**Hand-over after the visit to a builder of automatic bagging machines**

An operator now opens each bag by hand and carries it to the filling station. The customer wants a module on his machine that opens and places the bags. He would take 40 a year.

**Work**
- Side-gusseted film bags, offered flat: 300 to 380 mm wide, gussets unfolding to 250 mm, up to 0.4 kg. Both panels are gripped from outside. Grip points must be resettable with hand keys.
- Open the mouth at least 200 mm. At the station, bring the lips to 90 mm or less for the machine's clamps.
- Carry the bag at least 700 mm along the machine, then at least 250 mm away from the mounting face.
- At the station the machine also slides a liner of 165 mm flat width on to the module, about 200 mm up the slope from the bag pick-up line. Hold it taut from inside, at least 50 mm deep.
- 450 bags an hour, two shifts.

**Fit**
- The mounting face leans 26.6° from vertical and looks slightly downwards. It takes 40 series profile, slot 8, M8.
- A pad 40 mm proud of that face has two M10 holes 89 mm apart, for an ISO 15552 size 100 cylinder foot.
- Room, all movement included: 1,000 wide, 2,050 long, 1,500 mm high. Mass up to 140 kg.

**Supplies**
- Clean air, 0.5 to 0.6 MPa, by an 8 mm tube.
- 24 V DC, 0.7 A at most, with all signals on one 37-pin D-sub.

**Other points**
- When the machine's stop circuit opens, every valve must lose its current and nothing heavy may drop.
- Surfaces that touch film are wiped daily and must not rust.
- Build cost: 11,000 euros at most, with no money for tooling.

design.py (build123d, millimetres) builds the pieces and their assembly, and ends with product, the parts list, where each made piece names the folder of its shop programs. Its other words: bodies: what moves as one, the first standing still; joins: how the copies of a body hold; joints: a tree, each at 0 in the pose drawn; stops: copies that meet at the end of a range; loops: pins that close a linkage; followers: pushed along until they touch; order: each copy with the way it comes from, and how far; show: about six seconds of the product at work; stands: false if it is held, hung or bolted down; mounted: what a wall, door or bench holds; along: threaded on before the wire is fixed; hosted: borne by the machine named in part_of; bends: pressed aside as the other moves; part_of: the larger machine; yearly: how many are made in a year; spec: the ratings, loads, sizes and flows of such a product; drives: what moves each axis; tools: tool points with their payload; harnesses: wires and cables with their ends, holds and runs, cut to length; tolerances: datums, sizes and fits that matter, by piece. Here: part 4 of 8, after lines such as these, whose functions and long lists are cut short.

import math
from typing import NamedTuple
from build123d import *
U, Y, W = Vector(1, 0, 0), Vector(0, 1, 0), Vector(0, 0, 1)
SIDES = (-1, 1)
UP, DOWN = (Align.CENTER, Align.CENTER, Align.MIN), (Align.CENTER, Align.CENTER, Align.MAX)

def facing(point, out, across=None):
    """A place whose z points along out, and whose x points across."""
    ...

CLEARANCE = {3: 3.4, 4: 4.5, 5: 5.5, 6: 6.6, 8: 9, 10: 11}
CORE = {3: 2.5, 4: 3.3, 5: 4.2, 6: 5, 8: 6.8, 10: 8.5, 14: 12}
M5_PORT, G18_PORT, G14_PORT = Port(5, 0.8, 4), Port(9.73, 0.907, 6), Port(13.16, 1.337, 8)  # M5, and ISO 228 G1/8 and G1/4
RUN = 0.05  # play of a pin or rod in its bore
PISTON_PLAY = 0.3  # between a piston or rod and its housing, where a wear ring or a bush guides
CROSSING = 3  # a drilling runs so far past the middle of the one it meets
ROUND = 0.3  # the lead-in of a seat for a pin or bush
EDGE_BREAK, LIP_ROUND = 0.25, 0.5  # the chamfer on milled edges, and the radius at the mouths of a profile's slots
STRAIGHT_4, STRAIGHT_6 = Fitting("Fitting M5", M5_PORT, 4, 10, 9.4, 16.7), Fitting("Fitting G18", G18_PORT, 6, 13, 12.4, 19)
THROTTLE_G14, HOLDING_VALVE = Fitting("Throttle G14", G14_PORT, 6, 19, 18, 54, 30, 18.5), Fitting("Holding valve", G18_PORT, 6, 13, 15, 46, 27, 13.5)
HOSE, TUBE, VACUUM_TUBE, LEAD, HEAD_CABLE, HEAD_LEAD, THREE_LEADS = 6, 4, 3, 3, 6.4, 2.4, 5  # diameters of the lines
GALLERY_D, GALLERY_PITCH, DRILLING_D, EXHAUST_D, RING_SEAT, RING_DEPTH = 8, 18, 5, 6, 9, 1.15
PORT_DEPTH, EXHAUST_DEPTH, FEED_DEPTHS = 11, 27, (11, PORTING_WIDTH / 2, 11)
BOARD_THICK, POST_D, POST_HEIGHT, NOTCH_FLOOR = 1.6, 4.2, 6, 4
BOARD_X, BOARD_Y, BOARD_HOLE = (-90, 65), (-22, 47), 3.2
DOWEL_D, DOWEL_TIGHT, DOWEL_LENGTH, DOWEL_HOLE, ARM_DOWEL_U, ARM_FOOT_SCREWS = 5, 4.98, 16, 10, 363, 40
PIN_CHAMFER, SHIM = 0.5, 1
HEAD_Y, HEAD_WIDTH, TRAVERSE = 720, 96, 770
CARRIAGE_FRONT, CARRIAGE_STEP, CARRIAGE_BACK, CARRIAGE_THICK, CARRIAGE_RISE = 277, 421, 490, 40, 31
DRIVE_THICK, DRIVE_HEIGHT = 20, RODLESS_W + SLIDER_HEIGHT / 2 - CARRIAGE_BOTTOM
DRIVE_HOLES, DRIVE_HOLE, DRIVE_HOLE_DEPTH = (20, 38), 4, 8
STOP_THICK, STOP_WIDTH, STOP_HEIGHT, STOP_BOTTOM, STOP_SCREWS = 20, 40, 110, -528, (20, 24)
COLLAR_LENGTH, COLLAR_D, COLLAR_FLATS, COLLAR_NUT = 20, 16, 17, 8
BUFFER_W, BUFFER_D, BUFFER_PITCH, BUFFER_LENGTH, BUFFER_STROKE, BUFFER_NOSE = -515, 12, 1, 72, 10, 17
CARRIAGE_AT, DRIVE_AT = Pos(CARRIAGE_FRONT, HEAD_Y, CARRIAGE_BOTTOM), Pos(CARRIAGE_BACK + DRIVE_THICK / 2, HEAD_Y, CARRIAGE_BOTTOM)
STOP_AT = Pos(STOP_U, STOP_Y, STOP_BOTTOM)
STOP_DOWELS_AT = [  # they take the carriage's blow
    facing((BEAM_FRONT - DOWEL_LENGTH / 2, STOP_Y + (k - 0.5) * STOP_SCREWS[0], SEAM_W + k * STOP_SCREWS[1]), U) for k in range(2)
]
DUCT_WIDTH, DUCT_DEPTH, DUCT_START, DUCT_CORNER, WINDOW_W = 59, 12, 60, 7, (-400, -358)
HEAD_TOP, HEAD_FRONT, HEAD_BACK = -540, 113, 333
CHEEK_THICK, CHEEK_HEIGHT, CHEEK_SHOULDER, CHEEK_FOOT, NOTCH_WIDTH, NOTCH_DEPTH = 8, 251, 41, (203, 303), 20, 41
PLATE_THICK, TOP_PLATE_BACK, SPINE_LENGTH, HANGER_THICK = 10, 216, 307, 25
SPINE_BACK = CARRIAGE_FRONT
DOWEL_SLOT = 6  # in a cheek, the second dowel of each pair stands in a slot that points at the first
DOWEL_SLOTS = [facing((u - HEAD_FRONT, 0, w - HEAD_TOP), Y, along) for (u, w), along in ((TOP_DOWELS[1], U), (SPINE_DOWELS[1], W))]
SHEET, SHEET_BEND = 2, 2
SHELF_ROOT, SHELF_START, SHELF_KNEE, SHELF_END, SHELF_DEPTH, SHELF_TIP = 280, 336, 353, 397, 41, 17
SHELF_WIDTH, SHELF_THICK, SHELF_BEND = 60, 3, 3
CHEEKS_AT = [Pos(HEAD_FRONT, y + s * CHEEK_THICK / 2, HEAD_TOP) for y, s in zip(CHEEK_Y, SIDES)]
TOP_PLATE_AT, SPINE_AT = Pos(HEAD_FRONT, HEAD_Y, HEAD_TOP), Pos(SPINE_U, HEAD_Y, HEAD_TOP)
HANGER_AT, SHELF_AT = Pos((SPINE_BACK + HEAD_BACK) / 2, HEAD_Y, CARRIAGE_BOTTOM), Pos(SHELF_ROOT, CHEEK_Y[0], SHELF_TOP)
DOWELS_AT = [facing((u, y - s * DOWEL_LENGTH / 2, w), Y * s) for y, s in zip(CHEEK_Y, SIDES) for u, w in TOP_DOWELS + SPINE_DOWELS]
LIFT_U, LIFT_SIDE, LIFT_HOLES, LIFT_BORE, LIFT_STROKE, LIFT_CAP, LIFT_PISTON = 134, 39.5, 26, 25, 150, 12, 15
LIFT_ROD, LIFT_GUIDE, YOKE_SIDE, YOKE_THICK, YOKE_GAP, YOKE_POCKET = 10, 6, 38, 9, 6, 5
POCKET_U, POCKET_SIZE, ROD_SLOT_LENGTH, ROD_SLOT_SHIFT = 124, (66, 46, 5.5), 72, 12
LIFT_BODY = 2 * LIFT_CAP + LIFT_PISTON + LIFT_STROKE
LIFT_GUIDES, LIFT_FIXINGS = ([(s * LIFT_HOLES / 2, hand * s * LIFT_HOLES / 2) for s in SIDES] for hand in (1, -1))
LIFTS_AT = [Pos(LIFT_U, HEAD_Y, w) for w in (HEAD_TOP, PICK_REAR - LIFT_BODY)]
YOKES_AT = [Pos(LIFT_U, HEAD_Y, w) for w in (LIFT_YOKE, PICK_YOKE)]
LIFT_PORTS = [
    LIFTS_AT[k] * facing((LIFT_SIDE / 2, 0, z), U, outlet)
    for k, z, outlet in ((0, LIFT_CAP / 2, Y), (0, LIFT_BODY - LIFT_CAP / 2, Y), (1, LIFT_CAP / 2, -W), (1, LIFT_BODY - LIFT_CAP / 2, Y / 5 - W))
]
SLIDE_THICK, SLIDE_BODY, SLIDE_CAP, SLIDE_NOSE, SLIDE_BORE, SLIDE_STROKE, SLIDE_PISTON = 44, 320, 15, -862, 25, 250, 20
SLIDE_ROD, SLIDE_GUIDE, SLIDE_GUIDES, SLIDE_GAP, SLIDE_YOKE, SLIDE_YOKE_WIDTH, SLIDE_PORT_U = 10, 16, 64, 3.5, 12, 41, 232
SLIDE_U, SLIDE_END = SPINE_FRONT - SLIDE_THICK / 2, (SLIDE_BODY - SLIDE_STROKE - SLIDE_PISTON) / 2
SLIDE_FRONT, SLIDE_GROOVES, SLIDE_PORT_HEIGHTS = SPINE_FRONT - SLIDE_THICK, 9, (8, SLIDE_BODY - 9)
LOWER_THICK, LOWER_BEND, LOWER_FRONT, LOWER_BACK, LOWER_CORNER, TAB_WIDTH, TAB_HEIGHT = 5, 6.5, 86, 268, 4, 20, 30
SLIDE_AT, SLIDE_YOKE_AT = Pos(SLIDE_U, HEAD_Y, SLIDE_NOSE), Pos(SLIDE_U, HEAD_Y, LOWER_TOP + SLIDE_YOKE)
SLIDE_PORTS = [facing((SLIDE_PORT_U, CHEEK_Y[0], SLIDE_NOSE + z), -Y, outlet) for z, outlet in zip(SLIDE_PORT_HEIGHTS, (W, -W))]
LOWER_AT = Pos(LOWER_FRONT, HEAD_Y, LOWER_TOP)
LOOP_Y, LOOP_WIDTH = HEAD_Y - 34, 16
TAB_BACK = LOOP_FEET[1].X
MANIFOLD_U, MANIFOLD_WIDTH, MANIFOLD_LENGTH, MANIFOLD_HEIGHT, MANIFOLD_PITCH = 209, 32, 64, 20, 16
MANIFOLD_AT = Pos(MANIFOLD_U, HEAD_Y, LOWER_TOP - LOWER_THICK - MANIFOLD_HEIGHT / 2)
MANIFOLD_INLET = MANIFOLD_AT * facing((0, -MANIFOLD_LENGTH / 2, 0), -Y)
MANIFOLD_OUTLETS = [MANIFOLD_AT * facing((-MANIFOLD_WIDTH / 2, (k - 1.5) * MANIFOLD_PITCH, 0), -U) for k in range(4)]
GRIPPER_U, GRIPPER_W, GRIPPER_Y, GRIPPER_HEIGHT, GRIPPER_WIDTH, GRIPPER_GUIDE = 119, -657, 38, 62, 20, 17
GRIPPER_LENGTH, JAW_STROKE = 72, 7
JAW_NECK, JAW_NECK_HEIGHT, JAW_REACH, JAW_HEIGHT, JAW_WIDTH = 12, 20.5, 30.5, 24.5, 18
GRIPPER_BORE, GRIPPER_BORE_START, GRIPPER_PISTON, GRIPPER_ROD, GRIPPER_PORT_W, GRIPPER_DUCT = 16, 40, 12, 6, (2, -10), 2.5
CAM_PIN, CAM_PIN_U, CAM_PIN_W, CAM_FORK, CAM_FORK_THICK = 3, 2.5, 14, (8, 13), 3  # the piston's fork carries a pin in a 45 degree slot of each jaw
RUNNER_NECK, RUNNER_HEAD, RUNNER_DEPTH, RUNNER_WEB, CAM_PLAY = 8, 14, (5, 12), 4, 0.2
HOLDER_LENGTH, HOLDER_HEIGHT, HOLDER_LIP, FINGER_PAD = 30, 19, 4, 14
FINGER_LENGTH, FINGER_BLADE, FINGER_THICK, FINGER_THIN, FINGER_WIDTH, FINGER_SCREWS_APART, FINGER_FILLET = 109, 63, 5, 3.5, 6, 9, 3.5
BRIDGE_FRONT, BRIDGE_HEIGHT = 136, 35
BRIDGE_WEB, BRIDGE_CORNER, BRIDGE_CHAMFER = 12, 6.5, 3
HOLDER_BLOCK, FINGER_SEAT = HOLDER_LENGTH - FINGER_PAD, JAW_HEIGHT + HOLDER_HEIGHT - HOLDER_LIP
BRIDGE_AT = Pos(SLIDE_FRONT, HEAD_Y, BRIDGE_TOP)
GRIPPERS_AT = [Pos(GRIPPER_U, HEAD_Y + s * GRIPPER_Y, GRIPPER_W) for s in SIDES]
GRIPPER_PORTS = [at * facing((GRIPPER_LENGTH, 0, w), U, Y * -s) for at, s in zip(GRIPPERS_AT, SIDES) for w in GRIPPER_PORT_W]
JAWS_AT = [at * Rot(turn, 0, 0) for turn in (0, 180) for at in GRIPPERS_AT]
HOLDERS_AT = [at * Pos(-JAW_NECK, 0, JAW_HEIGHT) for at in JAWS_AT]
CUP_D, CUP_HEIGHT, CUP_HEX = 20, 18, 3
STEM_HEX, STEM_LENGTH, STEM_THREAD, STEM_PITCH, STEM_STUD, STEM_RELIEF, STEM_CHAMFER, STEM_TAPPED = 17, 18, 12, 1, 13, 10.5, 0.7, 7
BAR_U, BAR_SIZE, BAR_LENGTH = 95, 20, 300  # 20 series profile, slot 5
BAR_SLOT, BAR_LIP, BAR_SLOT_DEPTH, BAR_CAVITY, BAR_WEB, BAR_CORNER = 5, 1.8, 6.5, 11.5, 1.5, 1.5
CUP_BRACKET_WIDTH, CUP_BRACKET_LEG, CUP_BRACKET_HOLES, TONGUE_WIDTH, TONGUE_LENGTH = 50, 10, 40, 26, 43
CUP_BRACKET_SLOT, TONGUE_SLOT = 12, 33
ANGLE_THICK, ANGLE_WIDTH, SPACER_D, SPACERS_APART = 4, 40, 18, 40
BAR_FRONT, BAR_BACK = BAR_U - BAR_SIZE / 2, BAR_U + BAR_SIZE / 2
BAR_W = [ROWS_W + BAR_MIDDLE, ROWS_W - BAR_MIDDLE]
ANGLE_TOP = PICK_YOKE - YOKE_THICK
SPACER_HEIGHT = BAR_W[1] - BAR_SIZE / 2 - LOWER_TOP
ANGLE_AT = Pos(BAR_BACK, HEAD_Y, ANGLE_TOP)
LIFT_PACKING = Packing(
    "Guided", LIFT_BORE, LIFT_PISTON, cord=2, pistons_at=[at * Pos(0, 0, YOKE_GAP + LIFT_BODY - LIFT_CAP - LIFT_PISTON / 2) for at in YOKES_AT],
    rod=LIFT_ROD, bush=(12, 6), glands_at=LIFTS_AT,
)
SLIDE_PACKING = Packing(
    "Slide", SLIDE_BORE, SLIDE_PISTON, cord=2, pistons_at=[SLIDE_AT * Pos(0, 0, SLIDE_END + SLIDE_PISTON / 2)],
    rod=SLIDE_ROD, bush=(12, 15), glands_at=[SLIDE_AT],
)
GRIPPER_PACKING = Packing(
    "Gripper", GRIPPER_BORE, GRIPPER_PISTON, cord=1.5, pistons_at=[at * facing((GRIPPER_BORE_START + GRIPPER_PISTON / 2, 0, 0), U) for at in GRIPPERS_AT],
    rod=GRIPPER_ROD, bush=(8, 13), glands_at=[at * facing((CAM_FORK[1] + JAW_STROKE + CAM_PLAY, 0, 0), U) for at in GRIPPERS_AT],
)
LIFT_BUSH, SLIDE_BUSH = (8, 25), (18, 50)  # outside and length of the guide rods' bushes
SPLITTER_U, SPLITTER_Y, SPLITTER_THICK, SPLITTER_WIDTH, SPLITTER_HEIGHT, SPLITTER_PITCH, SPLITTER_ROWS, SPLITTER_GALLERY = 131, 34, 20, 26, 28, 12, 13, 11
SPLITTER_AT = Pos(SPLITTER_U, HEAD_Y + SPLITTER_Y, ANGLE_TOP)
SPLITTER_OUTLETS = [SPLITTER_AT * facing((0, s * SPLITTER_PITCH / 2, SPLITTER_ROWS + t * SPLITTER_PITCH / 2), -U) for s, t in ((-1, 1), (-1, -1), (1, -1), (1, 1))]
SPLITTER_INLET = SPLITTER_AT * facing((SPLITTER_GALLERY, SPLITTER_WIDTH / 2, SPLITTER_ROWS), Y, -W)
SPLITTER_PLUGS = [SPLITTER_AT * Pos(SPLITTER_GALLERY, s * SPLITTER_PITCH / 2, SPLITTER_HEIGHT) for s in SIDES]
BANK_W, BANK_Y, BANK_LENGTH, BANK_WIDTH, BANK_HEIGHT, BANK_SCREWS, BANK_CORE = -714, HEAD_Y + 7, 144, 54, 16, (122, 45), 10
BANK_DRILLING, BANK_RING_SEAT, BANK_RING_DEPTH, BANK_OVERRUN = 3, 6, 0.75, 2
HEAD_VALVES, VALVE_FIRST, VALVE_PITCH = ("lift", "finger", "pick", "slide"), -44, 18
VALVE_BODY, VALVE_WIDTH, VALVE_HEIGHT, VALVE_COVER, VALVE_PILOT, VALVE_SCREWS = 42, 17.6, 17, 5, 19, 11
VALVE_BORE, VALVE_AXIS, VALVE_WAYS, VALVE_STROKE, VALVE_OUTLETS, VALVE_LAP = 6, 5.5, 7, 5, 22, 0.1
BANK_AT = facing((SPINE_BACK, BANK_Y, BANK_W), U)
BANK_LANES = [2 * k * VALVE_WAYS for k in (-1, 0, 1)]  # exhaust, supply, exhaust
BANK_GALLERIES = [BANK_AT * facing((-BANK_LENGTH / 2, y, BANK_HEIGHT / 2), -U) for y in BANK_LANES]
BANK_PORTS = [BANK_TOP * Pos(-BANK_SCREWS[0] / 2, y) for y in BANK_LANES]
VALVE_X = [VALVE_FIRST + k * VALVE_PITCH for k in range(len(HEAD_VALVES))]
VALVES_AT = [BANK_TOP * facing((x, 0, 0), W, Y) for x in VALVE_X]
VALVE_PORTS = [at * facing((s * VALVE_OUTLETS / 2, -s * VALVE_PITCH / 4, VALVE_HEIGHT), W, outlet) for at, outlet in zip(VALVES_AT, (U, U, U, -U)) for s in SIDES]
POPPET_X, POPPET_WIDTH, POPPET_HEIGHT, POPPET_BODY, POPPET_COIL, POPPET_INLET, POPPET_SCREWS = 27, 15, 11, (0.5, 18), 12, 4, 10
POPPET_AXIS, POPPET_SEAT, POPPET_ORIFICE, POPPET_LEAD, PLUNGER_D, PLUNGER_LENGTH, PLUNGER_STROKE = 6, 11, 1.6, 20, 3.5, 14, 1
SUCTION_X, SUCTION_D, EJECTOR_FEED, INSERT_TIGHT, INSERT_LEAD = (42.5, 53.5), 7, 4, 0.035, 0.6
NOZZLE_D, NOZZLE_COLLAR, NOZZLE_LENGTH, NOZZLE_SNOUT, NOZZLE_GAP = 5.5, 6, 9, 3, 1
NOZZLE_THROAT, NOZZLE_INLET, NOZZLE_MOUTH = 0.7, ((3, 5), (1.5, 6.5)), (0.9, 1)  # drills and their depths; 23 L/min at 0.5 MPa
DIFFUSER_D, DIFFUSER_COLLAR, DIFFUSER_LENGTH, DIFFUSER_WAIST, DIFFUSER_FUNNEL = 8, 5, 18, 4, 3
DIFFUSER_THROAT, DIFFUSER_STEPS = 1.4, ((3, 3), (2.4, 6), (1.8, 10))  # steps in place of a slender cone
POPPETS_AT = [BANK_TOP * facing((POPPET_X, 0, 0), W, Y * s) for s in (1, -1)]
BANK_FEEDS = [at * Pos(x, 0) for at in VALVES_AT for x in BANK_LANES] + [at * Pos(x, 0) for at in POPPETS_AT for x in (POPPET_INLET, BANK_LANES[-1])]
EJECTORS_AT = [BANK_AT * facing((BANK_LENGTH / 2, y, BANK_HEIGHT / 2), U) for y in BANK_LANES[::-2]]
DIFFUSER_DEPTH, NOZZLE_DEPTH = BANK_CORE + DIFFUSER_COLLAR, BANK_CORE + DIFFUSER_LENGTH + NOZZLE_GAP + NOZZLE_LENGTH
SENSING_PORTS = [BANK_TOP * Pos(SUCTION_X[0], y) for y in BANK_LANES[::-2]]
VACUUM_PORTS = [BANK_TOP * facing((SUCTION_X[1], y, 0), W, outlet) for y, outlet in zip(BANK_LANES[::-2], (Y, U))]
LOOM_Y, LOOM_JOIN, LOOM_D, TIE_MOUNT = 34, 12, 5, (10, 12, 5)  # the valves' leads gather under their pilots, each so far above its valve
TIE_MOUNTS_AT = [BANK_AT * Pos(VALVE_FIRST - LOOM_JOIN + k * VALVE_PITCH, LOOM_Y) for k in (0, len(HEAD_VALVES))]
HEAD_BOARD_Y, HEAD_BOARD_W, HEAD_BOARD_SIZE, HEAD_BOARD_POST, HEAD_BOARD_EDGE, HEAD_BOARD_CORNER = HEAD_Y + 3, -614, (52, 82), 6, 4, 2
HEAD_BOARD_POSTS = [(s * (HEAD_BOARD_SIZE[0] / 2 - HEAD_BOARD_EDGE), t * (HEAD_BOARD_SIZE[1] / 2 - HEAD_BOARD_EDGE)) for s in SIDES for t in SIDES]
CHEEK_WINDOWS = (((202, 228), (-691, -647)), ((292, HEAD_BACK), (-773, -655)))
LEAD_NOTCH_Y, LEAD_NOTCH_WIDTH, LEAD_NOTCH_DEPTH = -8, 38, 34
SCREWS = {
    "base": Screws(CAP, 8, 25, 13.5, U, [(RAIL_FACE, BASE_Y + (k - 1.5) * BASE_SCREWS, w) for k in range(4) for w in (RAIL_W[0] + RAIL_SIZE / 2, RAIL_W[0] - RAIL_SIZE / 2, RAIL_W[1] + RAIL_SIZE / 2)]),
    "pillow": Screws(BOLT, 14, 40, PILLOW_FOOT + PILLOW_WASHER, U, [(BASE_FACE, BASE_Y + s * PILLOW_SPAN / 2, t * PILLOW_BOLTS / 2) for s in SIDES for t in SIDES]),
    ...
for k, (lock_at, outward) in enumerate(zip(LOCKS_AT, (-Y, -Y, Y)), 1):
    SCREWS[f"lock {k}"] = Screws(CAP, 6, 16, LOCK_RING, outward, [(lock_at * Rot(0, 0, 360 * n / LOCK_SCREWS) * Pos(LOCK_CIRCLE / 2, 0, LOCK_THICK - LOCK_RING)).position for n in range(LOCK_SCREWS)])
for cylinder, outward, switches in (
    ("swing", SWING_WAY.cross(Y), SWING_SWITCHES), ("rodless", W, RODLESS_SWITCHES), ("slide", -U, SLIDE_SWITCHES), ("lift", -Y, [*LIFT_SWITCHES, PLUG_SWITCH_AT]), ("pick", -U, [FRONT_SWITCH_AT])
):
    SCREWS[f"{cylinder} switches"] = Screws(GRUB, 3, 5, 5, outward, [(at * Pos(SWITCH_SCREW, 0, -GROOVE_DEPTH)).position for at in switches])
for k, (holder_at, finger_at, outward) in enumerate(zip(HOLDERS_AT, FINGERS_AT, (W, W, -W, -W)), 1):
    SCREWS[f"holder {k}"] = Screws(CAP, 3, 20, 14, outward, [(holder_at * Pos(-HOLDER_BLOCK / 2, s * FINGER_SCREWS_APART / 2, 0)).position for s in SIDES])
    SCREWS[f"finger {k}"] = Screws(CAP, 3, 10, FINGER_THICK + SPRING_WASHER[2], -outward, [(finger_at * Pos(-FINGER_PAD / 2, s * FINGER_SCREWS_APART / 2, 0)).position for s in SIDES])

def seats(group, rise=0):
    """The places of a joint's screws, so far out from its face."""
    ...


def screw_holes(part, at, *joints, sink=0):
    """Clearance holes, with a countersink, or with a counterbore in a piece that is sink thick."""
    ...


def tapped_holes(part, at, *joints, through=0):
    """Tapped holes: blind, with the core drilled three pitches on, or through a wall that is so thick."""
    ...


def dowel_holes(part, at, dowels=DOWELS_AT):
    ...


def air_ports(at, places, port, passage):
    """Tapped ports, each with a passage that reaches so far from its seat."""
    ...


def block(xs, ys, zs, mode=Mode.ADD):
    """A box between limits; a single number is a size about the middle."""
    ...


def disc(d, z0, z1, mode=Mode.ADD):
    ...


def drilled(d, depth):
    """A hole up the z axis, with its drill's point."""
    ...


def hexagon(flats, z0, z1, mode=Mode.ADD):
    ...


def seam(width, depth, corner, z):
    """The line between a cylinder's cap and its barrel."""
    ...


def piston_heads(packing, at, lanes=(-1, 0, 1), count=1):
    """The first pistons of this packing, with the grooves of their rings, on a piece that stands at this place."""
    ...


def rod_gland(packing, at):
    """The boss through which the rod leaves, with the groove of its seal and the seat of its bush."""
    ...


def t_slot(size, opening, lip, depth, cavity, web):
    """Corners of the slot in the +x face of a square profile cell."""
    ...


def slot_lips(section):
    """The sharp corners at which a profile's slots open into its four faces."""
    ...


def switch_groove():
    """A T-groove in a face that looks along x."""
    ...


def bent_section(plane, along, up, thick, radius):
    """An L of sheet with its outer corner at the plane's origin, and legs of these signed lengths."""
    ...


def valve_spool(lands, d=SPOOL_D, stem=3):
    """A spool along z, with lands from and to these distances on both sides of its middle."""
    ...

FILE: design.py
def make_carriage():
    step, length = CARRIAGE_STEP - CARRIAGE_FRONT, CARRIAGE_BACK - CARRIAGE_FRONT
    top = CARRIAGE_THICK + CARRIAGE_RISE
    with BuildPart() as carriage:
        with BuildSketch(Plane.XZ):
            Polygon((0, 0), (length, 0), (length, top), (step, top), (step, CARRIAGE_THICK), (0, CARRIAGE_THICK), align=None)
        extrude(amount=HEAD_WIDTH / 2, both=True)
        chamfer(carriage.edges().filter_by(Axis.Z), EDGE_BREAK)
        screw_holes(carriage.part, CARRIAGE_AT, "block", sink=CARRIAGE_THICK)
        tapped_holes(carriage.part, CARRIAGE_AT, "drive to carriage", "hanger")
    return carriage.part


def make_drive_plate():
    with BuildPart() as plate:
        Box(DRIVE_THICK, HEAD_WIDTH, DRIVE_HEIGHT, align=UP)
        screw_holes(plate.part, DRIVE_AT, "drive to carriage", "drive to slider", sink=DRIVE_THICK)
        with Locations(*[(0, s * y, DRIVE_HEIGHT) for s in SIDES for y in DRIVE_HOLES]):
            Hole(DRIVE_HOLE / 2, DRIVE_HOLE_DEPTH)
    return plate.part


def make_stop_block():
    with BuildPart() as stop:
        Box(STOP_THICK, STOP_WIDTH, STOP_HEIGHT, align=UP)
        with Locations(facing((0, 0, BUFFER_W - STOP_BOTTOM), Y)):
            Hole(BUFFER_D / 2)  # M12 x 1
        screw_holes(stop.part, STOP_AT, "stop", sink=STOP_THICK)
        dowel_holes(stop.part, STOP_AT, STOP_DOWELS_AT)
    return stop.part


def make_stop_collar():
    with BuildPart() as collar:
        hexagon(COLLAR_FLATS, 0, COLLAR_NUT)
        disc(COLLAR_D, COLLAR_NUT, COLLAR_LENGTH)
        chamfer(collar.edges().group_by(Axis.Z)[-1], PIN_CHAMFER)
        Hole(BUFFER_D / 2)  # M12 x 1; it also locks the shock absorber
    return collar.part


def make_buffer_body():
    with BuildPart() as body:
        disc(BUFFER_D - 2, -BUFFER_LENGTH, 0)
        disc(BUFFER_D, 5 - BUFFER_LENGTH, -1)
        disc(8, -BUFFER_STROKE - 7, -3, Mode.SUBTRACT)
        disc(3.2 + RUN, -3, 0, Mode.SUBTRACT)
    return body.part


def make_buffer_rod():
    with BuildPart() as rod:
        disc(8 - RUN, -7, -3)
        disc(3.2, -3, BUFFER_NOSE)
        disc(9, BUFFER_NOSE - 4, BUFFER_NOSE)
        chamfer(rod.edges().group_by(Axis.Z)[-1], 1)
    return rod.part


def make_chain_link(chain):
    """Its eyes are at the origin, its pins a pitch along x."""
    pitch, high, half = chain.pitch, chain.height, chain.width / 2
    leaf, play = chain.wall, 0.1
    clear = high / 2 * math.sin(math.pi / chain.bent) + play  # the plates meet here at the tightest bend
    with BuildPart() as link:
        for near, far, outside in ((0, pitch, half), (pitch, 0, half - leaf)):
            with BuildSketch(*[Plane.XZ.offset(s * (outside - leaf / 2)) for s in SIDES]):
                with Locations(((near + far + math.copysign(clear, near - far)) / 2, 0)):
                    Rectangle(pitch - clear, high)
                with Locations((near, 0)):
                    Circle(high / 2)
                with Locations((far, 0)):
                    Circle(high / 2 + 2 * play, mode=Mode.SUBTRACT)
            extrude(amount=leaf / 2, both=True)
        with Locations(facing((0, 0, 0), Y)):
            Hole(0.16 * high + play)
            Cylinder(high / 2 + 2 * play, 2 * (half - leaf + play), mode=Mode.SUBTRACT)
        with Locations(facing((pitch, 0, 0), Y)):
            for s in SIDES:
                disc(0.32 * high, s * (half - leaf), s * half)
        for s in SIDES:
            block((0.3 * pitch, 0.7 * pitch), 2 * (half - 2 * leaf), (s * (high / 2 - chain.wall), s * high / 2))  # cross bars
    return link.part


def make_end_link(chain, end, joint):
    """The first or the last link: it has a foot in place of its cross bars, and a joint at one end only."""
    at, group, inside = chain.places()[end], SCREWS[joint], chain.width - 4 * chain.wall
    sole = (at.inverse() * Pos(group.points[0])).position.Z
    with BuildPart() as link:
        add(make_chain_link(chain))
        block((0, chain.pitch), inside, chain.height, Mode.SUBTRACT)
        block((0.25 * chain.pitch, 0.75 * chain.pitch), inside, (sole, sole - math.copysign(group.grip, sole)))
        block((0.8 * chain.pitch, 2 * chain.pitch) if end else (-chain.pitch, 0.2 * chain.pitch), chain.width, chain.height, Mode.SUBTRACT)
        screw_holes(link.part, at, joint)
    return link.part


# ======== Head frame


def cheek(side, joint):
    length = HEAD_BACK - HEAD_FRONT
    foot = [(u - HEAD_FRONT, -CHEEK_HEIGHT) for u in CHEEK_FOOT]
    with BuildPart() as plate:
        with BuildSketch(Plane.XZ):
            Polygon((0, 0), (0, -CHEEK_SHOULDER), *foot, (length, -CHEEK_SHOULDER), (length, 0), align=None)
        extrude(amount=CHEEK_THICK / 2, both=True)
        screw_holes(plate.part, CHEEKS_AT[side], joint)
        dowel_holes(plate.part, CHEEKS_AT[side], DOWELS_AT[::2])
        with BuildSketch(*DOWEL_SLOTS):
            SlotOverall(DOWEL_SLOT, DOWEL_D)  # H8 across
        extrude(amount=CHEEK_THICK, both=True, mode=Mode.SUBTRACT)
    return plate.part


def make_near_cheek():
    with BuildPart() as plate:
        add(cheek(0, "near cheek"))
        with BuildSketch(Plane.XZ):
            with Locations((SLIDE_PORT_U - HEAD_FRONT, 0)):
                SlotOverall(2 * NOTCH_DEPTH, NOTCH_WIDTH, rotation=90)  # for the lower slide's throttle
        extrude(amount=CHEEK_THICK, both=True, mode=Mode.SUBTRACT)
        tapped_holes(plate.part, CHEEKS_AT[0], "shelf", through=CHEEK_THICK)
    return plate.part


def make_far_cheek():
    with BuildPart() as plate:
        add(cheek(1, "far cheek"))
        with BuildSketch(Plane.XZ):
            for (front, back), (low, high) in CHEEK_WINDOWS:  # the tubes come out behind the back plate and go in before the slide cylinder
                with Locations((front - HEAD_FRONT, low - HEAD_TOP)):
                    RectangleRounded(back - front, high - low, DUCT_CORNER, align=Align.MIN)
        extrude(amount=CHEEK_THICK, both=True, mode=Mode.SUBTRACT)
        tapped_holes(plate.part, CHEEKS_AT[1], "cheek clamps", "tube clip", through=CHEEK_THICK)
    return plate.part


def make_top_plate():
    with BuildPart() as plate:
        block((0, TOP_PLATE_BACK - HEAD_FRONT), HEAD_WIDTH, (-PLATE_THICK, 0))
        with BuildSketch(Plane.XY.offset(-PLATE_THICK)):
            with Locations((POCKET_U - HEAD_FRONT, 0)):
                RectangleRounded(*POCKET_SIZE)  # the yoke rises into this pocket
        extrude(amount=YOKE_POCKET, mode=Mode.SUBTRACT)
        with BuildSketch():
            with Locations(Pos(LIFT_U - HEAD_FRONT, 0) * Rot(0, 0, 45) * Pos(-ROD_SLOT_SHIFT, 0)):
                SlotOverall(ROD_SLOT_LENGTH, LIFT_ROD + 2)  # the three rods slide in from the front
        extrude(amount=-PLATE_THICK, mode=Mode.SUBTRACT)
        screw_holes(plate.part, TOP_PLATE_AT, "lift")
        tapped_holes(plate.part, TOP_PLATE_AT, "near cheek", "far cheek")
        dowel_holes(plate.part, TOP_PLATE_AT)
    return plate.part


def make_back_plate():
    with BuildPart() as plate:
        Box(PLATE_THICK, HEAD_WIDTH, SPINE_LENGTH, align=DOWN)
        with BuildSketch(Plane.YZ):
            with Locations((LEAD_NOTCH_Y, 0)):
                RectangleRounded(LEAD_NOTCH_WIDTH, 2 * LEAD_NOTCH_DEPTH, DUCT_CORNER)  # the switches' leads come down here
        extrude(amount=PLATE_THICK, both=True, mode=Mode.SUBTRACT)
        screw_holes(plate.part, SPINE_AT, "spine", "slide")
        tapped_holes(plate.part, SPINE_AT, "near cheek", "far cheek")
        tapped_holes(plate.part, SPINE_AT, "head manifold", "tie mounts", "head board", "loop", through=PLATE_THICK)
        dowel_holes(plate.part, SPINE_AT)
    return plate.part


def make_hanger():
    with BuildPart() as hanger:
        Box(HEAD_BACK - SPINE_BACK, HEAD_WIDTH, HANGER_THICK, align=DOWN)
        screw_holes(hanger.part, HANGER_AT, "hanger", sink=HANGER_THICK)
        tapped_holes(hanger.part, HANGER_AT, "spine", "near cheek", "far cheek")
    return hanger.part


def make_chain_bracket():
    start, knee, end = (u - SHELF_ROOT for u in (SHELF_START, SHELF_KNEE, SHELF_END))
    with BuildPart() as bracket:
        extrude(bent_section(Plane.YZ, SHELF_WIDTH, -SHELF_DEPTH, SHELF_THICK, SHELF_BEND), amount=end, dir=U)
        with BuildSketch(Plane.XZ):
            Rectangle(start, SHELF_THICK + SHELF_BEND + 1, align=(Align.MIN, Align.MAX))  # only the web lies between the cheeks
            Polygon((knee, -SHELF_DEPTH), (end, -SHELF_DEPTH), (end, -SHELF_TIP), align=None)
        extrude(amount=-SHELF_WIDTH, mode=Mode.SUBTRACT)
        screw_holes(bracket.part, SHELF_AT, "shelf")
        with Locations(*[SHELF_AT.inverse() * seat for joint in ("chain end", "chain end clamp") for seat in seats(SCREWS[joint])]):
            Hole(CLEARANCE[4] / 2)
    return bracket.part


# ======== Cylinders and grippers of the head


def make_guided_barrel():
    with BuildPart() as barrel:
        with BuildSketch():
            RectangleRounded(LIFT_SIDE, LIFT_SIDE, 4)
            with PolarLocations(LIFT_SIDE / 2, 3, start_angle=90, angular_range=270):
                Polygon(*switch_groove(), align=None, mode=Mode.SUBTRACT)
                with GridLocations(1, LIFT_HOLES, 1, 2):
                    Rectangle(1.6, 1.2, mode=Mode.SUBTRACT)
            with Locations(*LIFT_GUIDES):
                Circle((LIFT_GUIDE + PISTON_PLAY) / 2, mode=Mode.SUBTRACT)
        extrude(amount=LIFT_BODY)
        for z in (LIFT_CAP, LIFT_BODY - LIFT_CAP):
            seam(LIFT_SIDE, LIFT_SIDE, 4, z)
        disc(LIFT_BORE, LIFT_CAP, LIFT_BODY - LIFT_CAP, Mode.SUBTRACT)
        disc(LIFT_BORE - 4, 3.5, LIFT_BODY - 3.5, Mode.SUBTRACT)
        with Locations(*LIFT_GUIDES):
            disc(LIFT_BUSH[0], 0, LIFT_BUSH[1], Mode.SUBTRACT)
        disc(9, LIFT_BODY - 2, LIFT_BODY, Mode.SUBTRACT)  # centring recess
        tapped_holes(barrel.part, LIFTS_AT[0], "lift")
        tapped_holes(barrel.part, LIFTS_AT[1], "pick")
        air_ports(LIFTS_AT[0], LIFT_PORTS[:2], M5_PORT, LIFT_SIDE / 2)
        rod_gland(LIFT_PACKING, LIFTS_AT[0])
    return barrel.part

def make_guided_rod():
    top = YOKE_GAP + LIFT_BODY - LIFT_CAP
    with BuildPart() as rod:
        with BuildSketch():
            RectangleRounded(YOKE_SIDE + 1, YOKE_SIDE + 1, 4)
        extrude(amount=-YOKE_THICK)
        screw_holes(rod.part, YOKES_AT[0], "pick")
        tapped_holes(rod.part, YOKES_AT[1], "angle", through=YOKE_THICK)
        disc(LIFT_ROD, 0, top)
        piston_heads(LIFT_PACKING, YOKES_AT[0])
        with Locations(*LIFT_GUIDES):
            disc(LIFT_GUIDE, 0, LIFT_BODY)
    return rod.part


def make_slide_body():
    with BuildPart() as body:
        with BuildSketch():
            RectangleRounded(SLIDE_THICK, HEAD_WIDTH, 1)
            with Locations(Pos(-SLIDE_THICK / 2, 0) * Rot(0, 0, 180)), GridLocations(1, SLIDE_GROOVES, 1, 2):
                Polygon(*switch_groove(), align=None, mode=Mode.SUBTRACT)
            with GridLocations(1, SLIDE_GUIDES, 1, 2):
                Circle((SLIDE_GUIDE + PISTON_PLAY) / 2, mode=Mode.SUBTRACT)
        extrude(amount=SLIDE_BODY)
        seam(SLIDE_THICK, HEAD_WIDTH, 1, SLIDE_CAP)
        disc(SLIDE_BORE, SLIDE_END, SLIDE_BODY - SLIDE_END, Mode.SUBTRACT)
        disc(SLIDE_BORE - 4, 3, SLIDE_BODY - 3, Mode.SUBTRACT)
        with GridLocations(1, SLIDE_GUIDES, 1, 2):
            disc(SLIDE_BUSH[0], SLIDE_CAP, SLIDE_CAP + SLIDE_BUSH[1], Mode.SUBTRACT)
        tapped_holes(body.part, SLIDE_AT, "slide", "bridge")
        air_ports(SLIDE_AT, SLIDE_PORTS, G18_PORT, HEAD_WIDTH / 2)
        rod_gland(SLIDE_PACKING, SLIDE_AT)
    return body.part


def make_slide_yoke():
    top = SLIDE_GAP + SLIDE_BODY - SLIDE_END
    with BuildPart() as yoke:
        with BuildSketch():
            RectangleRounded(SLIDE_YOKE_WIDTH, HEAD_WIDTH - 2, 2)
        extrude(amount=-SLIDE_YOKE)
        tapped_holes(yoke.part, SLIDE_YOKE_AT, "lower plate", through=SLIDE_YOKE)
        hexagon(17, 0, SLIDE_GAP - 0.5)  # the piston rod's nut
        disc(SLIDE_ROD, 0, top)
        piston_heads(SLIDE_PACKING, SLIDE_YOKE_AT)
        with GridLocations(1, SLIDE_GUIDES, 1, 2):
            disc(SLIDE_GUIDE, 0, SLIDE_BODY)
    return yoke.part


def make_gripper_bridge():
    reach = SLIDE_FRONT - BRIDGE_FRONT
    with BuildPart() as bridge:
        with BuildSketch():
            Rectangle(reach, HEAD_WIDTH - 1, align=(Align.MAX, Align.CENTER))
            with Locations((-BRIDGE_WEB, 0)):  # the pick cylinder rises between the arms
                RectangleRounded(2 * reach, 2 * GRIPPER_Y - GRIPPER_WIDTH, BRIDGE_CORNER, align=(Align.MAX, Align.CENTER), mode=Mode.SUBTRACT)
        extrude(amount=-BRIDGE_HEIGHT)
        chamfer(bridge.edges().filter_by(Axis.Z).group_by(Axis.X)[0], BRIDGE_CHAMFER)
        screw_holes(bridge.part, BRIDGE_AT, "bridge", sink=BRIDGE_WEB)
        tapped_holes(bridge.part, BRIDGE_AT, "bridge clamp", through=BRIDGE_WEB)
        screw_holes(bridge.part, BRIDGE_AT, "grippers", sink=BRIDGE_HEIGHT)
    return bridge.part


def jaw_runner(play, z0, z1, mode):
    """The T by which a jaw runs in the gripper's guide."""
    block((0, RUNNER_DEPTH[1]), RUNNER_NECK + 2 * play, (z0, z1), mode)
    block((RUNNER_DEPTH[0] - play, RUNNER_DEPTH[1] + play), RUNNER_HEAD + 2 * play, (z0, z1), mode)


def make_gripper_body():
    """The upper port opens behind the piston and shuts the jaws; a duct leads from the lower one to the rod's side."""
    bore_end, duct = GRIPPER_BORE_START + GRIPPER_PISTON + JAW_STROKE, GRIPPER_PORT_W[1] - 0.5
    with BuildPart() as body:
        block((0, GRIPPER_GUIDE - 0.5), GRIPPER_WIDTH - 1, GRIPPER_HEIGHT)
        block((0, GRIPPER_LENGTH), GRIPPER_WIDTH - 2, GRIPPER_HEIGHT - 1)
        block((GRIPPER_GUIDE, GRIPPER_LENGTH), GRIPPER_WIDTH - 1, GRIPPER_HEIGHT)
        for s in SIDES:
            jaw_runner(RUN, s * RUNNER_WEB / 2, s * (JAW_NECK_HEIGHT + JAW_STROKE), Mode.SUBTRACT)
        block((CAM_FORK[0] - CAM_PLAY, CAM_FORK[1] + JAW_STROKE + CAM_PLAY), CAM_FORK_THICK + CAM_PLAY, 2 * (CAM_PIN_W + CAM_PIN), Mode.SUBTRACT)
        with Locations(facing((0, 0, 0), U)):
            disc(GRIPPER_BORE, GRIPPER_BORE_START, bore_end, Mode.SUBTRACT)
            disc(GRIPPER_ROD + 3, GRIPPER_BORE_START - 4, bore_end + 3, Mode.SUBTRACT)
            disc(GRIPPER_ROD + PISTON_PLAY, CAM_FORK[1] - CAM_PLAY, GRIPPER_BORE_START, Mode.SUBTRACT)
        rod_gland(GRIPPER_PACKING, GRIPPERS_AT[0])
        with Locations(facing((0, 0, duct), U)):
            disc(GRIPPER_DUCT, GRIPPER_BORE_START - 4, GRIPPER_LENGTH, Mode.SUBTRACT)
        with Locations((GRIPPER_BORE_START - 2, 0)):
            disc(GRIPPER_DUCT - 0.5, duct, 0, Mode.SUBTRACT)
        with Locations(facing((GRIPPER_GUIDE + 6, 0, -10), Y)):
            Hole(2)
        tapped_holes(body.part, GRIPPERS_AT[0], "grippers")
        air_ports(GRIPPERS_AT[0], GRIPPER_PORTS[:2], M5_PORT, 12)
    return body.part


def make_gripper_piston():
    prong = 1.5 * CAM_PIN
    with BuildPart() as piston:
        piston_heads(GRIPPER_PACKING, GRIPPERS_AT[0])
        with Locations(facing((0, 0, 0), U)):
            disc(GRIPPER_ROD, CAM_FORK[1], GRIPPER_BORE_START)
        block(CAM_FORK, CAM_FORK_THICK, 2 * CAM_PIN_W + prong)
        with Locations(*[(0, 0, s * CAM_PIN_W) for s in SIDES]):
            block((CAM_PIN_U - prong / 2, CAM_FORK[0]), CAM_FORK_THICK, prong)
            with Locations(facing((CAM_PIN_U, 0, 0), Y)):
                Cylinder(CAM_PIN / 2, RUNNER_NECK - 0.4)
    return piston.part


def make_gripper_jaw():
    with BuildPart() as jaw:
        with BuildSketch(Plane.XZ):
            Polygon((0, 0.2), (0, JAW_NECK_HEIGHT), (-JAW_NECK, JAW_NECK_HEIGHT), (-JAW_NECK, JAW_HEIGHT), (-JAW_REACH, JAW_HEIGHT), (-JAW_REACH, 0.2), align=None)
        extrude(amount=JAW_WIDTH / 2, both=True)
        jaw_runner(0, RUNNER_WEB / 2, JAW_NECK_HEIGHT, Mode.ADD)
        block((0, RUNNER_DEPTH[1]), CAM_FORK_THICK + CAM_PLAY, (0, JAW_NECK_HEIGHT - 2), Mode.SUBTRACT)
        with BuildSketch(Plane.XZ):
            SlotCenterPoint((CAM_PIN_U + JAW_STROKE / 2, CAM_PIN_W - JAW_STROKE / 2), (CAM_PIN_U, CAM_PIN_W), CAM_PIN + RUN)
        extrude(amount=RUNNER_HEAD, both=True, mode=Mode.SUBTRACT)
        tapped_holes(jaw.part, JAWS_AT[0], "holder 1")
    return jaw.part


def make_finger_holder():
    under = HOLDER_HEIGHT - HOLDER_LIP
    with BuildPart() as holder:
        with BuildSketch(Plane.XZ):
            Polygon((0, 0), (0, HOLDER_HEIGHT), (-HOLDER_LENGTH, HOLDER_HEIGHT), (-HOLDER_LENGTH, under), (-HOLDER_BLOCK, under), (-HOLDER_BLOCK, 0), align=None)
        extrude(amount=JAW_WIDTH / 2, both=True)
        screw_holes(holder.part, HOLDERS_AT[0], "holder 1", sink=HOLDER_HEIGHT)
        tapped_holes(holder.part, HOLDERS_AT[0], "finger 1", through=HOLDER_LIP)
    return holder.part


def make_finger():
    step = FINGER_BLADE - FINGER_LENGTH
    with BuildPart() as finger:
        with BuildSketch() as outline:
            SlotOverall(FINGER_LENGTH, FINGER_WIDTH, align=(Align.MAX, Align.CENTER))
            Rectangle(FINGER_PAD, JAW_WIDTH, align=(Align.MAX, Align.CENTER))
            fillet([outline.vertices().sort_by_distance((-FINGER_PAD, s * FINGER_WIDTH / 2, 0))[0] for s in SIDES], FINGER_FILLET)
        extrude(amount=-FINGER_THICK)
        block((-FINGER_LENGTH, step), JAW_WIDTH, (FINGER_THIN - FINGER_THICK, 0), Mode.SUBTRACT)  # the blade that enters the bag
        with Locations((-FINGER_PAD / 2, 0)), GridLocations(1, FINGER_SCREWS_APART, 1, 2):
            Hole(CLEARANCE[3] / 2)
    return finger.part


# ======== Valves and ejectors of the head


def make_head_manifold():
    """Three galleries run down from its upper end under the valves; the ejectors' seats are reamed up from its lower end."""
    local, half = BANK_AT.inverse(), BANK_LENGTH / 2
    with BuildPart() as bank:
        Box(BANK_LENGTH, BANK_WIDTH, BANK_HEIGHT, align=UP)
        air_ports(BANK_AT, BANK_GALLERIES[1:2], G18_PORT, half + POPPET_X + BANK_OVERRUN)
        air_ports(BANK_AT, BANK_GALLERIES[::2] + EJECTORS_AT, G18_PORT, BANK_CORE)
        with Locations(*[local * port for port in BANK_GALLERIES[::2]]):
            Hole(GALLERY_D / 2, half + VALVE_X[-1] + BANK_OVERRUN)
        with Locations(*[local * port for port in EJECTORS_AT]):
            Hole(DIFFUSER_D / 2, DIFFUSER_DEPTH)  # H7
            Hole(SUCTION_D / 2, NOZZLE_DEPTH - NOZZLE_COLLAR)
            Hole(NOZZLE_D / 2, NOZZLE_DEPTH)  # H7
            Hole(EJECTOR_FEED / 2, half - POPPET_X + BANK_OVERRUN)
        with Locations(*[local * feed * Rot(180, 0, 0) for feed in BANK_FEEDS]):
            disc(BANK_RING_SEAT, 0, BANK_RING_DEPTH, Mode.SUBTRACT)  # for O-rings 4 x 1
            drilled(BANK_DRILLING, BANK_HEIGHT / 2)
        air_ports(BANK_AT, BANK_PORTS[1:2], G18_PORT, PORT_DEPTH)
        air_ports(BANK_AT, BANK_PORTS[::2] + SENSING_PORTS + VACUUM_PORTS, M5_PORT, BANK_HEIGHT / 2)
        screw_holes(bank.part, BANK_AT, "head manifold")
        tapped_holes(bank.part, BANK_AT, "head valves", "ejector valves")
    return bank.part


def make_head_valve():
    """Its air spring holds the spool at the pilot's end, where the supply reaches the first outlet."""
    half, channel = VALVE_BODY / 2, VALVE_HEIGHT - M5_PORT.depth
    with BuildPart() as body:
        Box(VALVE_BODY, VALVE_WIDTH, VALVE_HEIGHT, align=UP)
        block((-half - VALVE_COVER, half + VALVE_PILOT), VALVE_WIDTH - 2, (1, VALVE_HEIGHT - 1))
        fillet(body.edges().filter_by(Axis.X), 0.8)
        with Locations((half + VALVE_COVER, 0)):
            disc(4, VALVE_HEIGHT - 1, VALVE_HEIGHT)  # the button that switches it by hand
        with Locations(facing((0, 0, VALVE_AXIS), U)):
            Cylinder(VALVE_BORE / 2, VALVE_BODY, mode=Mode.SUBTRACT)
        with GridLocations(2 * VALVE_WAYS, 1, 3, 1):
            disc(BANK_DRILLING, 0, VALVE_AXIS, Mode.SUBTRACT)
        with GridLocations(2 * VALVE_WAYS, 1, 2, 1):
            disc(BANK_DRILLING, VALVE_AXIS, channel - 1, Mode.SUBTRACT)
        with BuildSketch(Plane.XY.offset(channel)):
            for s in SIDES:
                SlotCenterPoint((s * (VALVE_WAYS / 2 + VALVE_OUTLETS / 4), -s * VALVE_PITCH / 8), (s * VALVE_WAYS, 0), BANK_DRILLING + 0.4)
        extrude(amount=-BANK_DRILLING, mode=Mode.SUBTRACT)
        air_ports(VALVES_AT[0], VALVE_PORTS[:2], M5_PORT, M5_PORT.depth)
        screw_holes(body.part, VALVES_AT[0], "head valves", sink=VALVE_HEIGHT)
    return body.part


def make_head_spool():
    edge = BANK_DRILLING / 2 + VALVE_LAP
    return valve_spool([(0, edge), (2 * VALVE_WAYS - edge, (VALVE_BODY - VALVE_STROKE) / 2)], VALVE_BORE, stem=2)


def make_ejector_valve():
    """Its coil draws the plunger off the seat between the supply gallery and the ejector's feed."""
    outlet, coil = BANK_LANES[-1], POPPET_BODY[1]
    with BuildPart() as body:
        block(POPPET_BODY, POPPET_WIDTH, (0, POPPET_HEIGHT))
        block((coil, coil + POPPET_COIL), POPPET_WIDTH - 1, (0.5, POPPET_HEIGHT + 1))
        fillet(body.edges().filter_by(Axis.X), 0.5)
        with Locations((POPPET_INLET, 0), (outlet, 0)):
            disc(BANK_DRILLING, 0, POPPET_AXIS + 1, Mode.SUBTRACT)
        with Locations(facing((0, 0, POPPET_AXIS), U)):
            disc(POPPET_ORIFICE, POPPET_INLET, POPPET_SEAT, Mode.SUBTRACT)
            disc(2 * PLUNGER_D, POPPET_SEAT, coil - 1, Mode.SUBTRACT)
            disc(PLUNGER_D, POPPET_SEAT, POPPET_SEAT + PLUNGER_LENGTH + PLUNGER_STROKE, Mode.SUBTRACT)
        screw_holes(body.part, POPPETS_AT[0], "ejector valves")
    return body.part


def make_valve_plunger():
    with BuildPart() as plunger:
        disc(PLUNGER_D - RUN, 0, PLUNGER_LENGTH)
        chamfer(plunger.edges().filter_by(GeomType.CIRCLE), ROUND)
    return plunger.part


def ejector_insert(d, collar, neck, length, throat, steps):
    """A collar that is pressed into its seat and a neck that stands free in the suction chamber, drilled in steps from the collar's end."""
    with BuildPart() as insert:
        disc(d + INSERT_TIGHT, 0, collar)
        chamfer(insert.edges().filter_by(GeomType.CIRCLE), INSERT_LEAD)
        disc(neck, collar, length)
        chamfer(insert.edges().group_by(Axis.Z)[-1], ROUND)
        Hole(throat / 2)
        for step in steps:
            drilled(*step)
    return insert.part


def make_ejector_nozzle():
    with BuildPart() as nozzle:
        add(ejector_insert(NOZZLE_D, NOZZLE_COLLAR, NOZZLE_SNOUT, NOZZLE_LENGTH, NOZZLE_THROAT, NOZZLE_INLET))
        with Locations(facing((0, 0, NOZZLE_LENGTH), -W)):
            drilled(*NOZZLE_MOUTH)
    return nozzle.part


def make_ejector_diffuser():
    with BuildPart() as diffuser:
        add(ejector_insert(DIFFUSER_D, DIFFUSER_COLLAR, DIFFUSER_WAIST, DIFFUSER_LENGTH, DIFFUSER_THROAT, DIFFUSER_STEPS))
        with Locations((0, 0, DIFFUSER_LENGTH)):
            Cone(0, DIFFUSER_FUNNEL / 2, DIFFUSER_FUNNEL / 2, align=DOWN, mode=Mode.SUBTRACT)
    return diffuser.part


def make_tie_mount():
    """The bundle lies along x; its tie passes under it, over the screw's head."""
    length, width, height = TIE_MOUNT
    seat = SCREWS["tie mounts"].grip
    with BuildPart() as mount:
        Box(length, width, height, align=UP)
        fillet(mount.edges().filter_by(Axis.Z), 1.5)
        block(3, width, (seat + 0.2, height - 1.4), Mode.SUBTRACT)
        disc(7, seat, height, Mode.SUBTRACT)
        screw_holes(mount.part, TIE_MOUNTS_AT[0], "tie mounts")
    return mount.part


def make_head_board():
    with BuildPart() as board:
        with BuildSketch():
            RectangleRounded(*HEAD_BOARD_SIZE, HEAD_BOARD_CORNER)
            with Locations(*HEAD_BOARD_POSTS):
                Circle(BOARD_HOLE / 2, mode=Mode.SUBTRACT)
        extrude(amount=BOARD_THICK)
    return board.part


# ======== Cup rows


def make_cup_bar():
    with BuildPart() as bar:
        with BuildSketch(Plane.XZ) as section:
            RectangleRounded(BAR_SIZE, BAR_SIZE, BAR_CORNER)
            with PolarLocations(0, 4):
                Polygon(*t_slot(BAR_SIZE, BAR_SLOT, BAR_LIP, BAR_SLOT_DEPTH, BAR_CAVITY, BAR_WEB), align=None, mode=Mode.SUBTRACT)
            fillet(slot_lips(section), LIP_ROUND)
            Circle(CORE[5] / 2, mode=Mode.SUBTRACT)
        extrude(amount=BAR_LENGTH / 2, both=True)
    return bar.part


def make_upper_angle():
    length, drop = LIFT_U + ANGLE_WIDTH / 2 - BAR_BACK, BAR_W[0] - BAR_SIZE / 2 - ANGLE_TOP
    with BuildPart() as angle:
        with BuildSketch(Plane.XZ):
            Polygon((0, 0), (0, drop), (ANGLE_THICK, drop), (ANGLE_THICK, -ANGLE_THICK), (length, -ANGLE_THICK), (length, 0), align=None)
        extrude(amount=ANGLE_WIDTH / 2, both=True)
        with BuildSketch() as ear:
            Rectangle(length, ANGLE_WIDTH / 2, align=Align.MIN)
            with Locations((length, 0)):
                Rectangle(length + BAR_BACK - SPLITTER_U, SPLITTER_Y + SPLITTER_WIDTH / 2, align=(Align.MAX, Align.MIN))
            fillet(ear.vertices().sort_by_distance((SPLITTER_U - BAR_BACK, ANGLE_WIDTH / 2, 0))[0], DUCT_CORNER)
        extrude(amount=-ANGLE_THICK)
        screw_holes(angle.part, ANGLE_AT, "angle", "upper bar", "splitter")
    return angle.part


def make_lower_plate():
    corner = Plane.XZ.shift_origin((TAB_BACK - LOWER_FRONT, 0, -LOWER_THICK)).offset(HEAD_Y - LOOP_Y)
    with BuildPart() as plate:
        with BuildSketch() as outline:
            Rectangle(LOWER_BACK - LOWER_FRONT, HEAD_WIDTH, align=(Align.MIN, Align.CENTER))
            chamfer(outline.vertices(), LOWER_CORNER)
        extrude(amount=-LOWER_THICK)
        extrude(bent_section(corner, LOWER_BACK - TAB_BACK, LOWER_THICK + TAB_HEIGHT, LOWER_THICK, LOWER_BEND), amount=TAB_WIDTH / 2, both=True)
        screw_holes(plate.part, LOWER_AT, "lower plate", "manifold", "lower bar")
        tapped_holes(plate.part, LOWER_AT, "loop end", through=LOWER_THICK)
    return plate.part


def make_cup_bracket():
    top, bend = SHEET + BAR_SIZE, SHEET + SHEET_BEND
    with BuildPart() as bracket:
        extrude(bent_section(Plane.XZ, -TONGUE_LENGTH, top, SHEET, SHEET_BEND), amount=TONGUE_WIDTH / 2, both=True)
        with BuildSketch(Plane.YZ):
            with Locations((0, top)):
                RectangleRounded(CUP_BRACKET_WIDTH, top + CUP_BRACKET_LEG, SHEET, align=(Align.CENTER, Align.MAX))
            with Locations((0, bend + 1)):
                Rectangle(TONGUE_WIDTH + 2 * SHEET, top, align=(Align.CENTER, Align.MAX), mode=Mode.SUBTRACT)  # the tongue comes out of here
            with Locations((0, SHEET + BAR_SIZE / 2)), GridLocations(CUP_BRACKET_HOLES, 1, 2, 1):
                SlotOverall(CUP_BRACKET_SLOT, CLEARANCE[4], rotation=90, mode=Mode.SUBTRACT)
        extrude(amount=-SHEET)
        with BuildSketch():
            with Locations((-TONGUE_LENGTH, 0)):
                SlotOverall(2 * TONGUE_SLOT, STEM_THREAD + 0.4)
        extrude(amount=SHEET, mode=Mode.SUBTRACT)
    return bracket.part


def make_cup_stem():
    with BuildPart() as stem:
        hexagon(STEM_HEX, -STEM_LENGTH, 0)
        disc(STEM_RELIEF, 0, SHEET)
        disc(STEM_THREAD, SHEET, STEM_STUD)  # M12 x 1
        chamfer(stem.edges().group_by(Axis.Z)[-1], STEM_CHAMFER)
        Hole(CORE[5] / 2)
        disc(M5_PORT.d, -STEM_LENGTH, STEM_TAPPED - STEM_LENGTH, Mode.SUBTRACT)
        disc(M5_PORT.d, STEM_STUD - STEM_TAPPED, STEM_STUD, Mode.SUBTRACT)
    return stem.part


def make_cup_spigot():
    with BuildPart() as spigot:
        hexagon(8, -CUP_HEX, 0)
        disc(M5_PORT.d, 0, 4.5)
        disc(4.5, -CUP_HEX - 4.5, 0)
        Hole(1.1)
    return spigot.part


def make_suction_cup():
    outside = [(3.75, 0), (3.75, -4.5), (9.2, -8.3), (9.2, -9.1), (6.15, -13), (CUP_D / 2, -CUP_HEIGHT)]
    with BuildPart() as cup:
        with BuildSketch(Plane.XZ):
            with Locations((0, -CUP_HEX)):
                Polygon(*outside, *[(r - 1.5, z) for r, z in reversed(outside)], align=None)
        revolve(axis=Axis.Z)
    return cup.part


def make_vacuum_manifold():
    with BuildPart() as manifold:
        Box(MANIFOLD_WIDTH, MANIFOLD_LENGTH, MANIFOLD_HEIGHT)
        air_ports(MANIFOLD_AT, [MANIFOLD_INLET], G18_PORT, MANIFOLD_LENGTH - MANIFOLD_PITCH / 2 + CROSSING)
        air_ports(MANIFOLD_AT, MANIFOLD_OUTLETS, M5_PORT, MANIFOLD_WIDTH / 2)
        tapped_holes(manifold.part, MANIFOLD_AT, "manifold")
    return manifold.part


def make_upper_manifold():
    """The inlet's passage crosses two upright ones, which are plugged at the top and feed two outlets each."""
    with BuildPart() as manifold:
        block((0, SPLITTER_THICK), SPLITTER_WIDTH, (0, SPLITTER_HEIGHT))
        air_ports(SPLITTER_AT, SPLITTER_PLUGS, M5_PORT, SPLITTER_HEIGHT - SPLITTER_ROWS + SPLITTER_PITCH / 2 + CROSSING)
        air_ports(SPLITTER_AT, [SPLITTER_INLET], M5_PORT, (SPLITTER_WIDTH + SPLITTER_PITCH) / 2 + CROSSING)
        air_ports(SPLITTER_AT, SPLITTER_OUTLETS, M5_PORT, SPLITTER_GALLERY + CROSSING)
        tapped_holes(manifold.part, SPLITTER_AT, "splitter")
    return manifold.part


def make_bar_spacer():
    return make_ring(CLEARANCE[4], SPACER_D, SPACER_HEIGHT)


# ======== Fittings, switches and fasteners


def tube_socket(tube, body, length):
    """A push-in socket along z, with its release collar at this length."""
    disc(body, 0, length - 2.5)
    disc(tube + 2, 0, length)
    disc(tube + 4.2, length - 1.2, length)


def tube_bore(tube, length):
    disc(tube + 0.1, length - 12, length, Mode.SUBTRACT)
    disc(0.7 * tube, 0, length, Mode.SUBTRACT)


def port_stud(fitting, height=4.5):
    disc(fitting.port.d, -fitting.port.depth, 0)
    hexagon(fitting.flats, 0, height)


def side_outlet(fitting, body):
    """The socket along x, and the passage from it down through the stud."""
    with Locations(facing((0, 0, fitting.axis), U)):
        tube_socket(fitting.tube, body, fitting.reach)
        tube_bore(fitting.tube, fitting.reach)
    disc(0.75 * fitting.tube, -fitting.port.depth, fitting.axis + fitting.tube / 2, Mode.SUBTRACT)


def make_throttle(fitting):
    """A banjo one-way flow control, which meters the air that leaves the port."""
    body, height = fitting.body, fitting.height
    with BuildPart() as valve:
        port_stud(fitting, 0.12 * height)
        disc(body, 0.12 * height, 0.56 * height)
        hexagon(0.75 * body, 0.56 * height, 0.7 * height)
        disc(0.35 * body, 0.7 * height, height)
        disc(0.7 * body, 0.8 * height, height)
        side_outlet(fitting, 0.85 * body)
    return valve.part


def make_holding_valve():
    """A banjo check valve with a flow control: air leaves the port only while the pilot socket on its top has pressure."""
    fitting = HOLDING_VALVE
    with BuildPart() as valve:
        port_stud(fitting)
        disc(fitting.body, 4.5, 23)
        hexagon(fitting.flats, 23, 29)
        with Locations((0, 0, 29)):
            tube_socket(TUBE, STRAIGHT_4.body, fitting.height - 29)
            tube_bore(TUBE, fitting.height - 29)
        with Locations(facing((0, 0, fitting.axis), -U)):
            disc(9, 0, 14)
            disc(6, 14, 19)  # the flow control's screw
        side_outlet(fitting, 0.85 * fitting.body)
    return valve.part
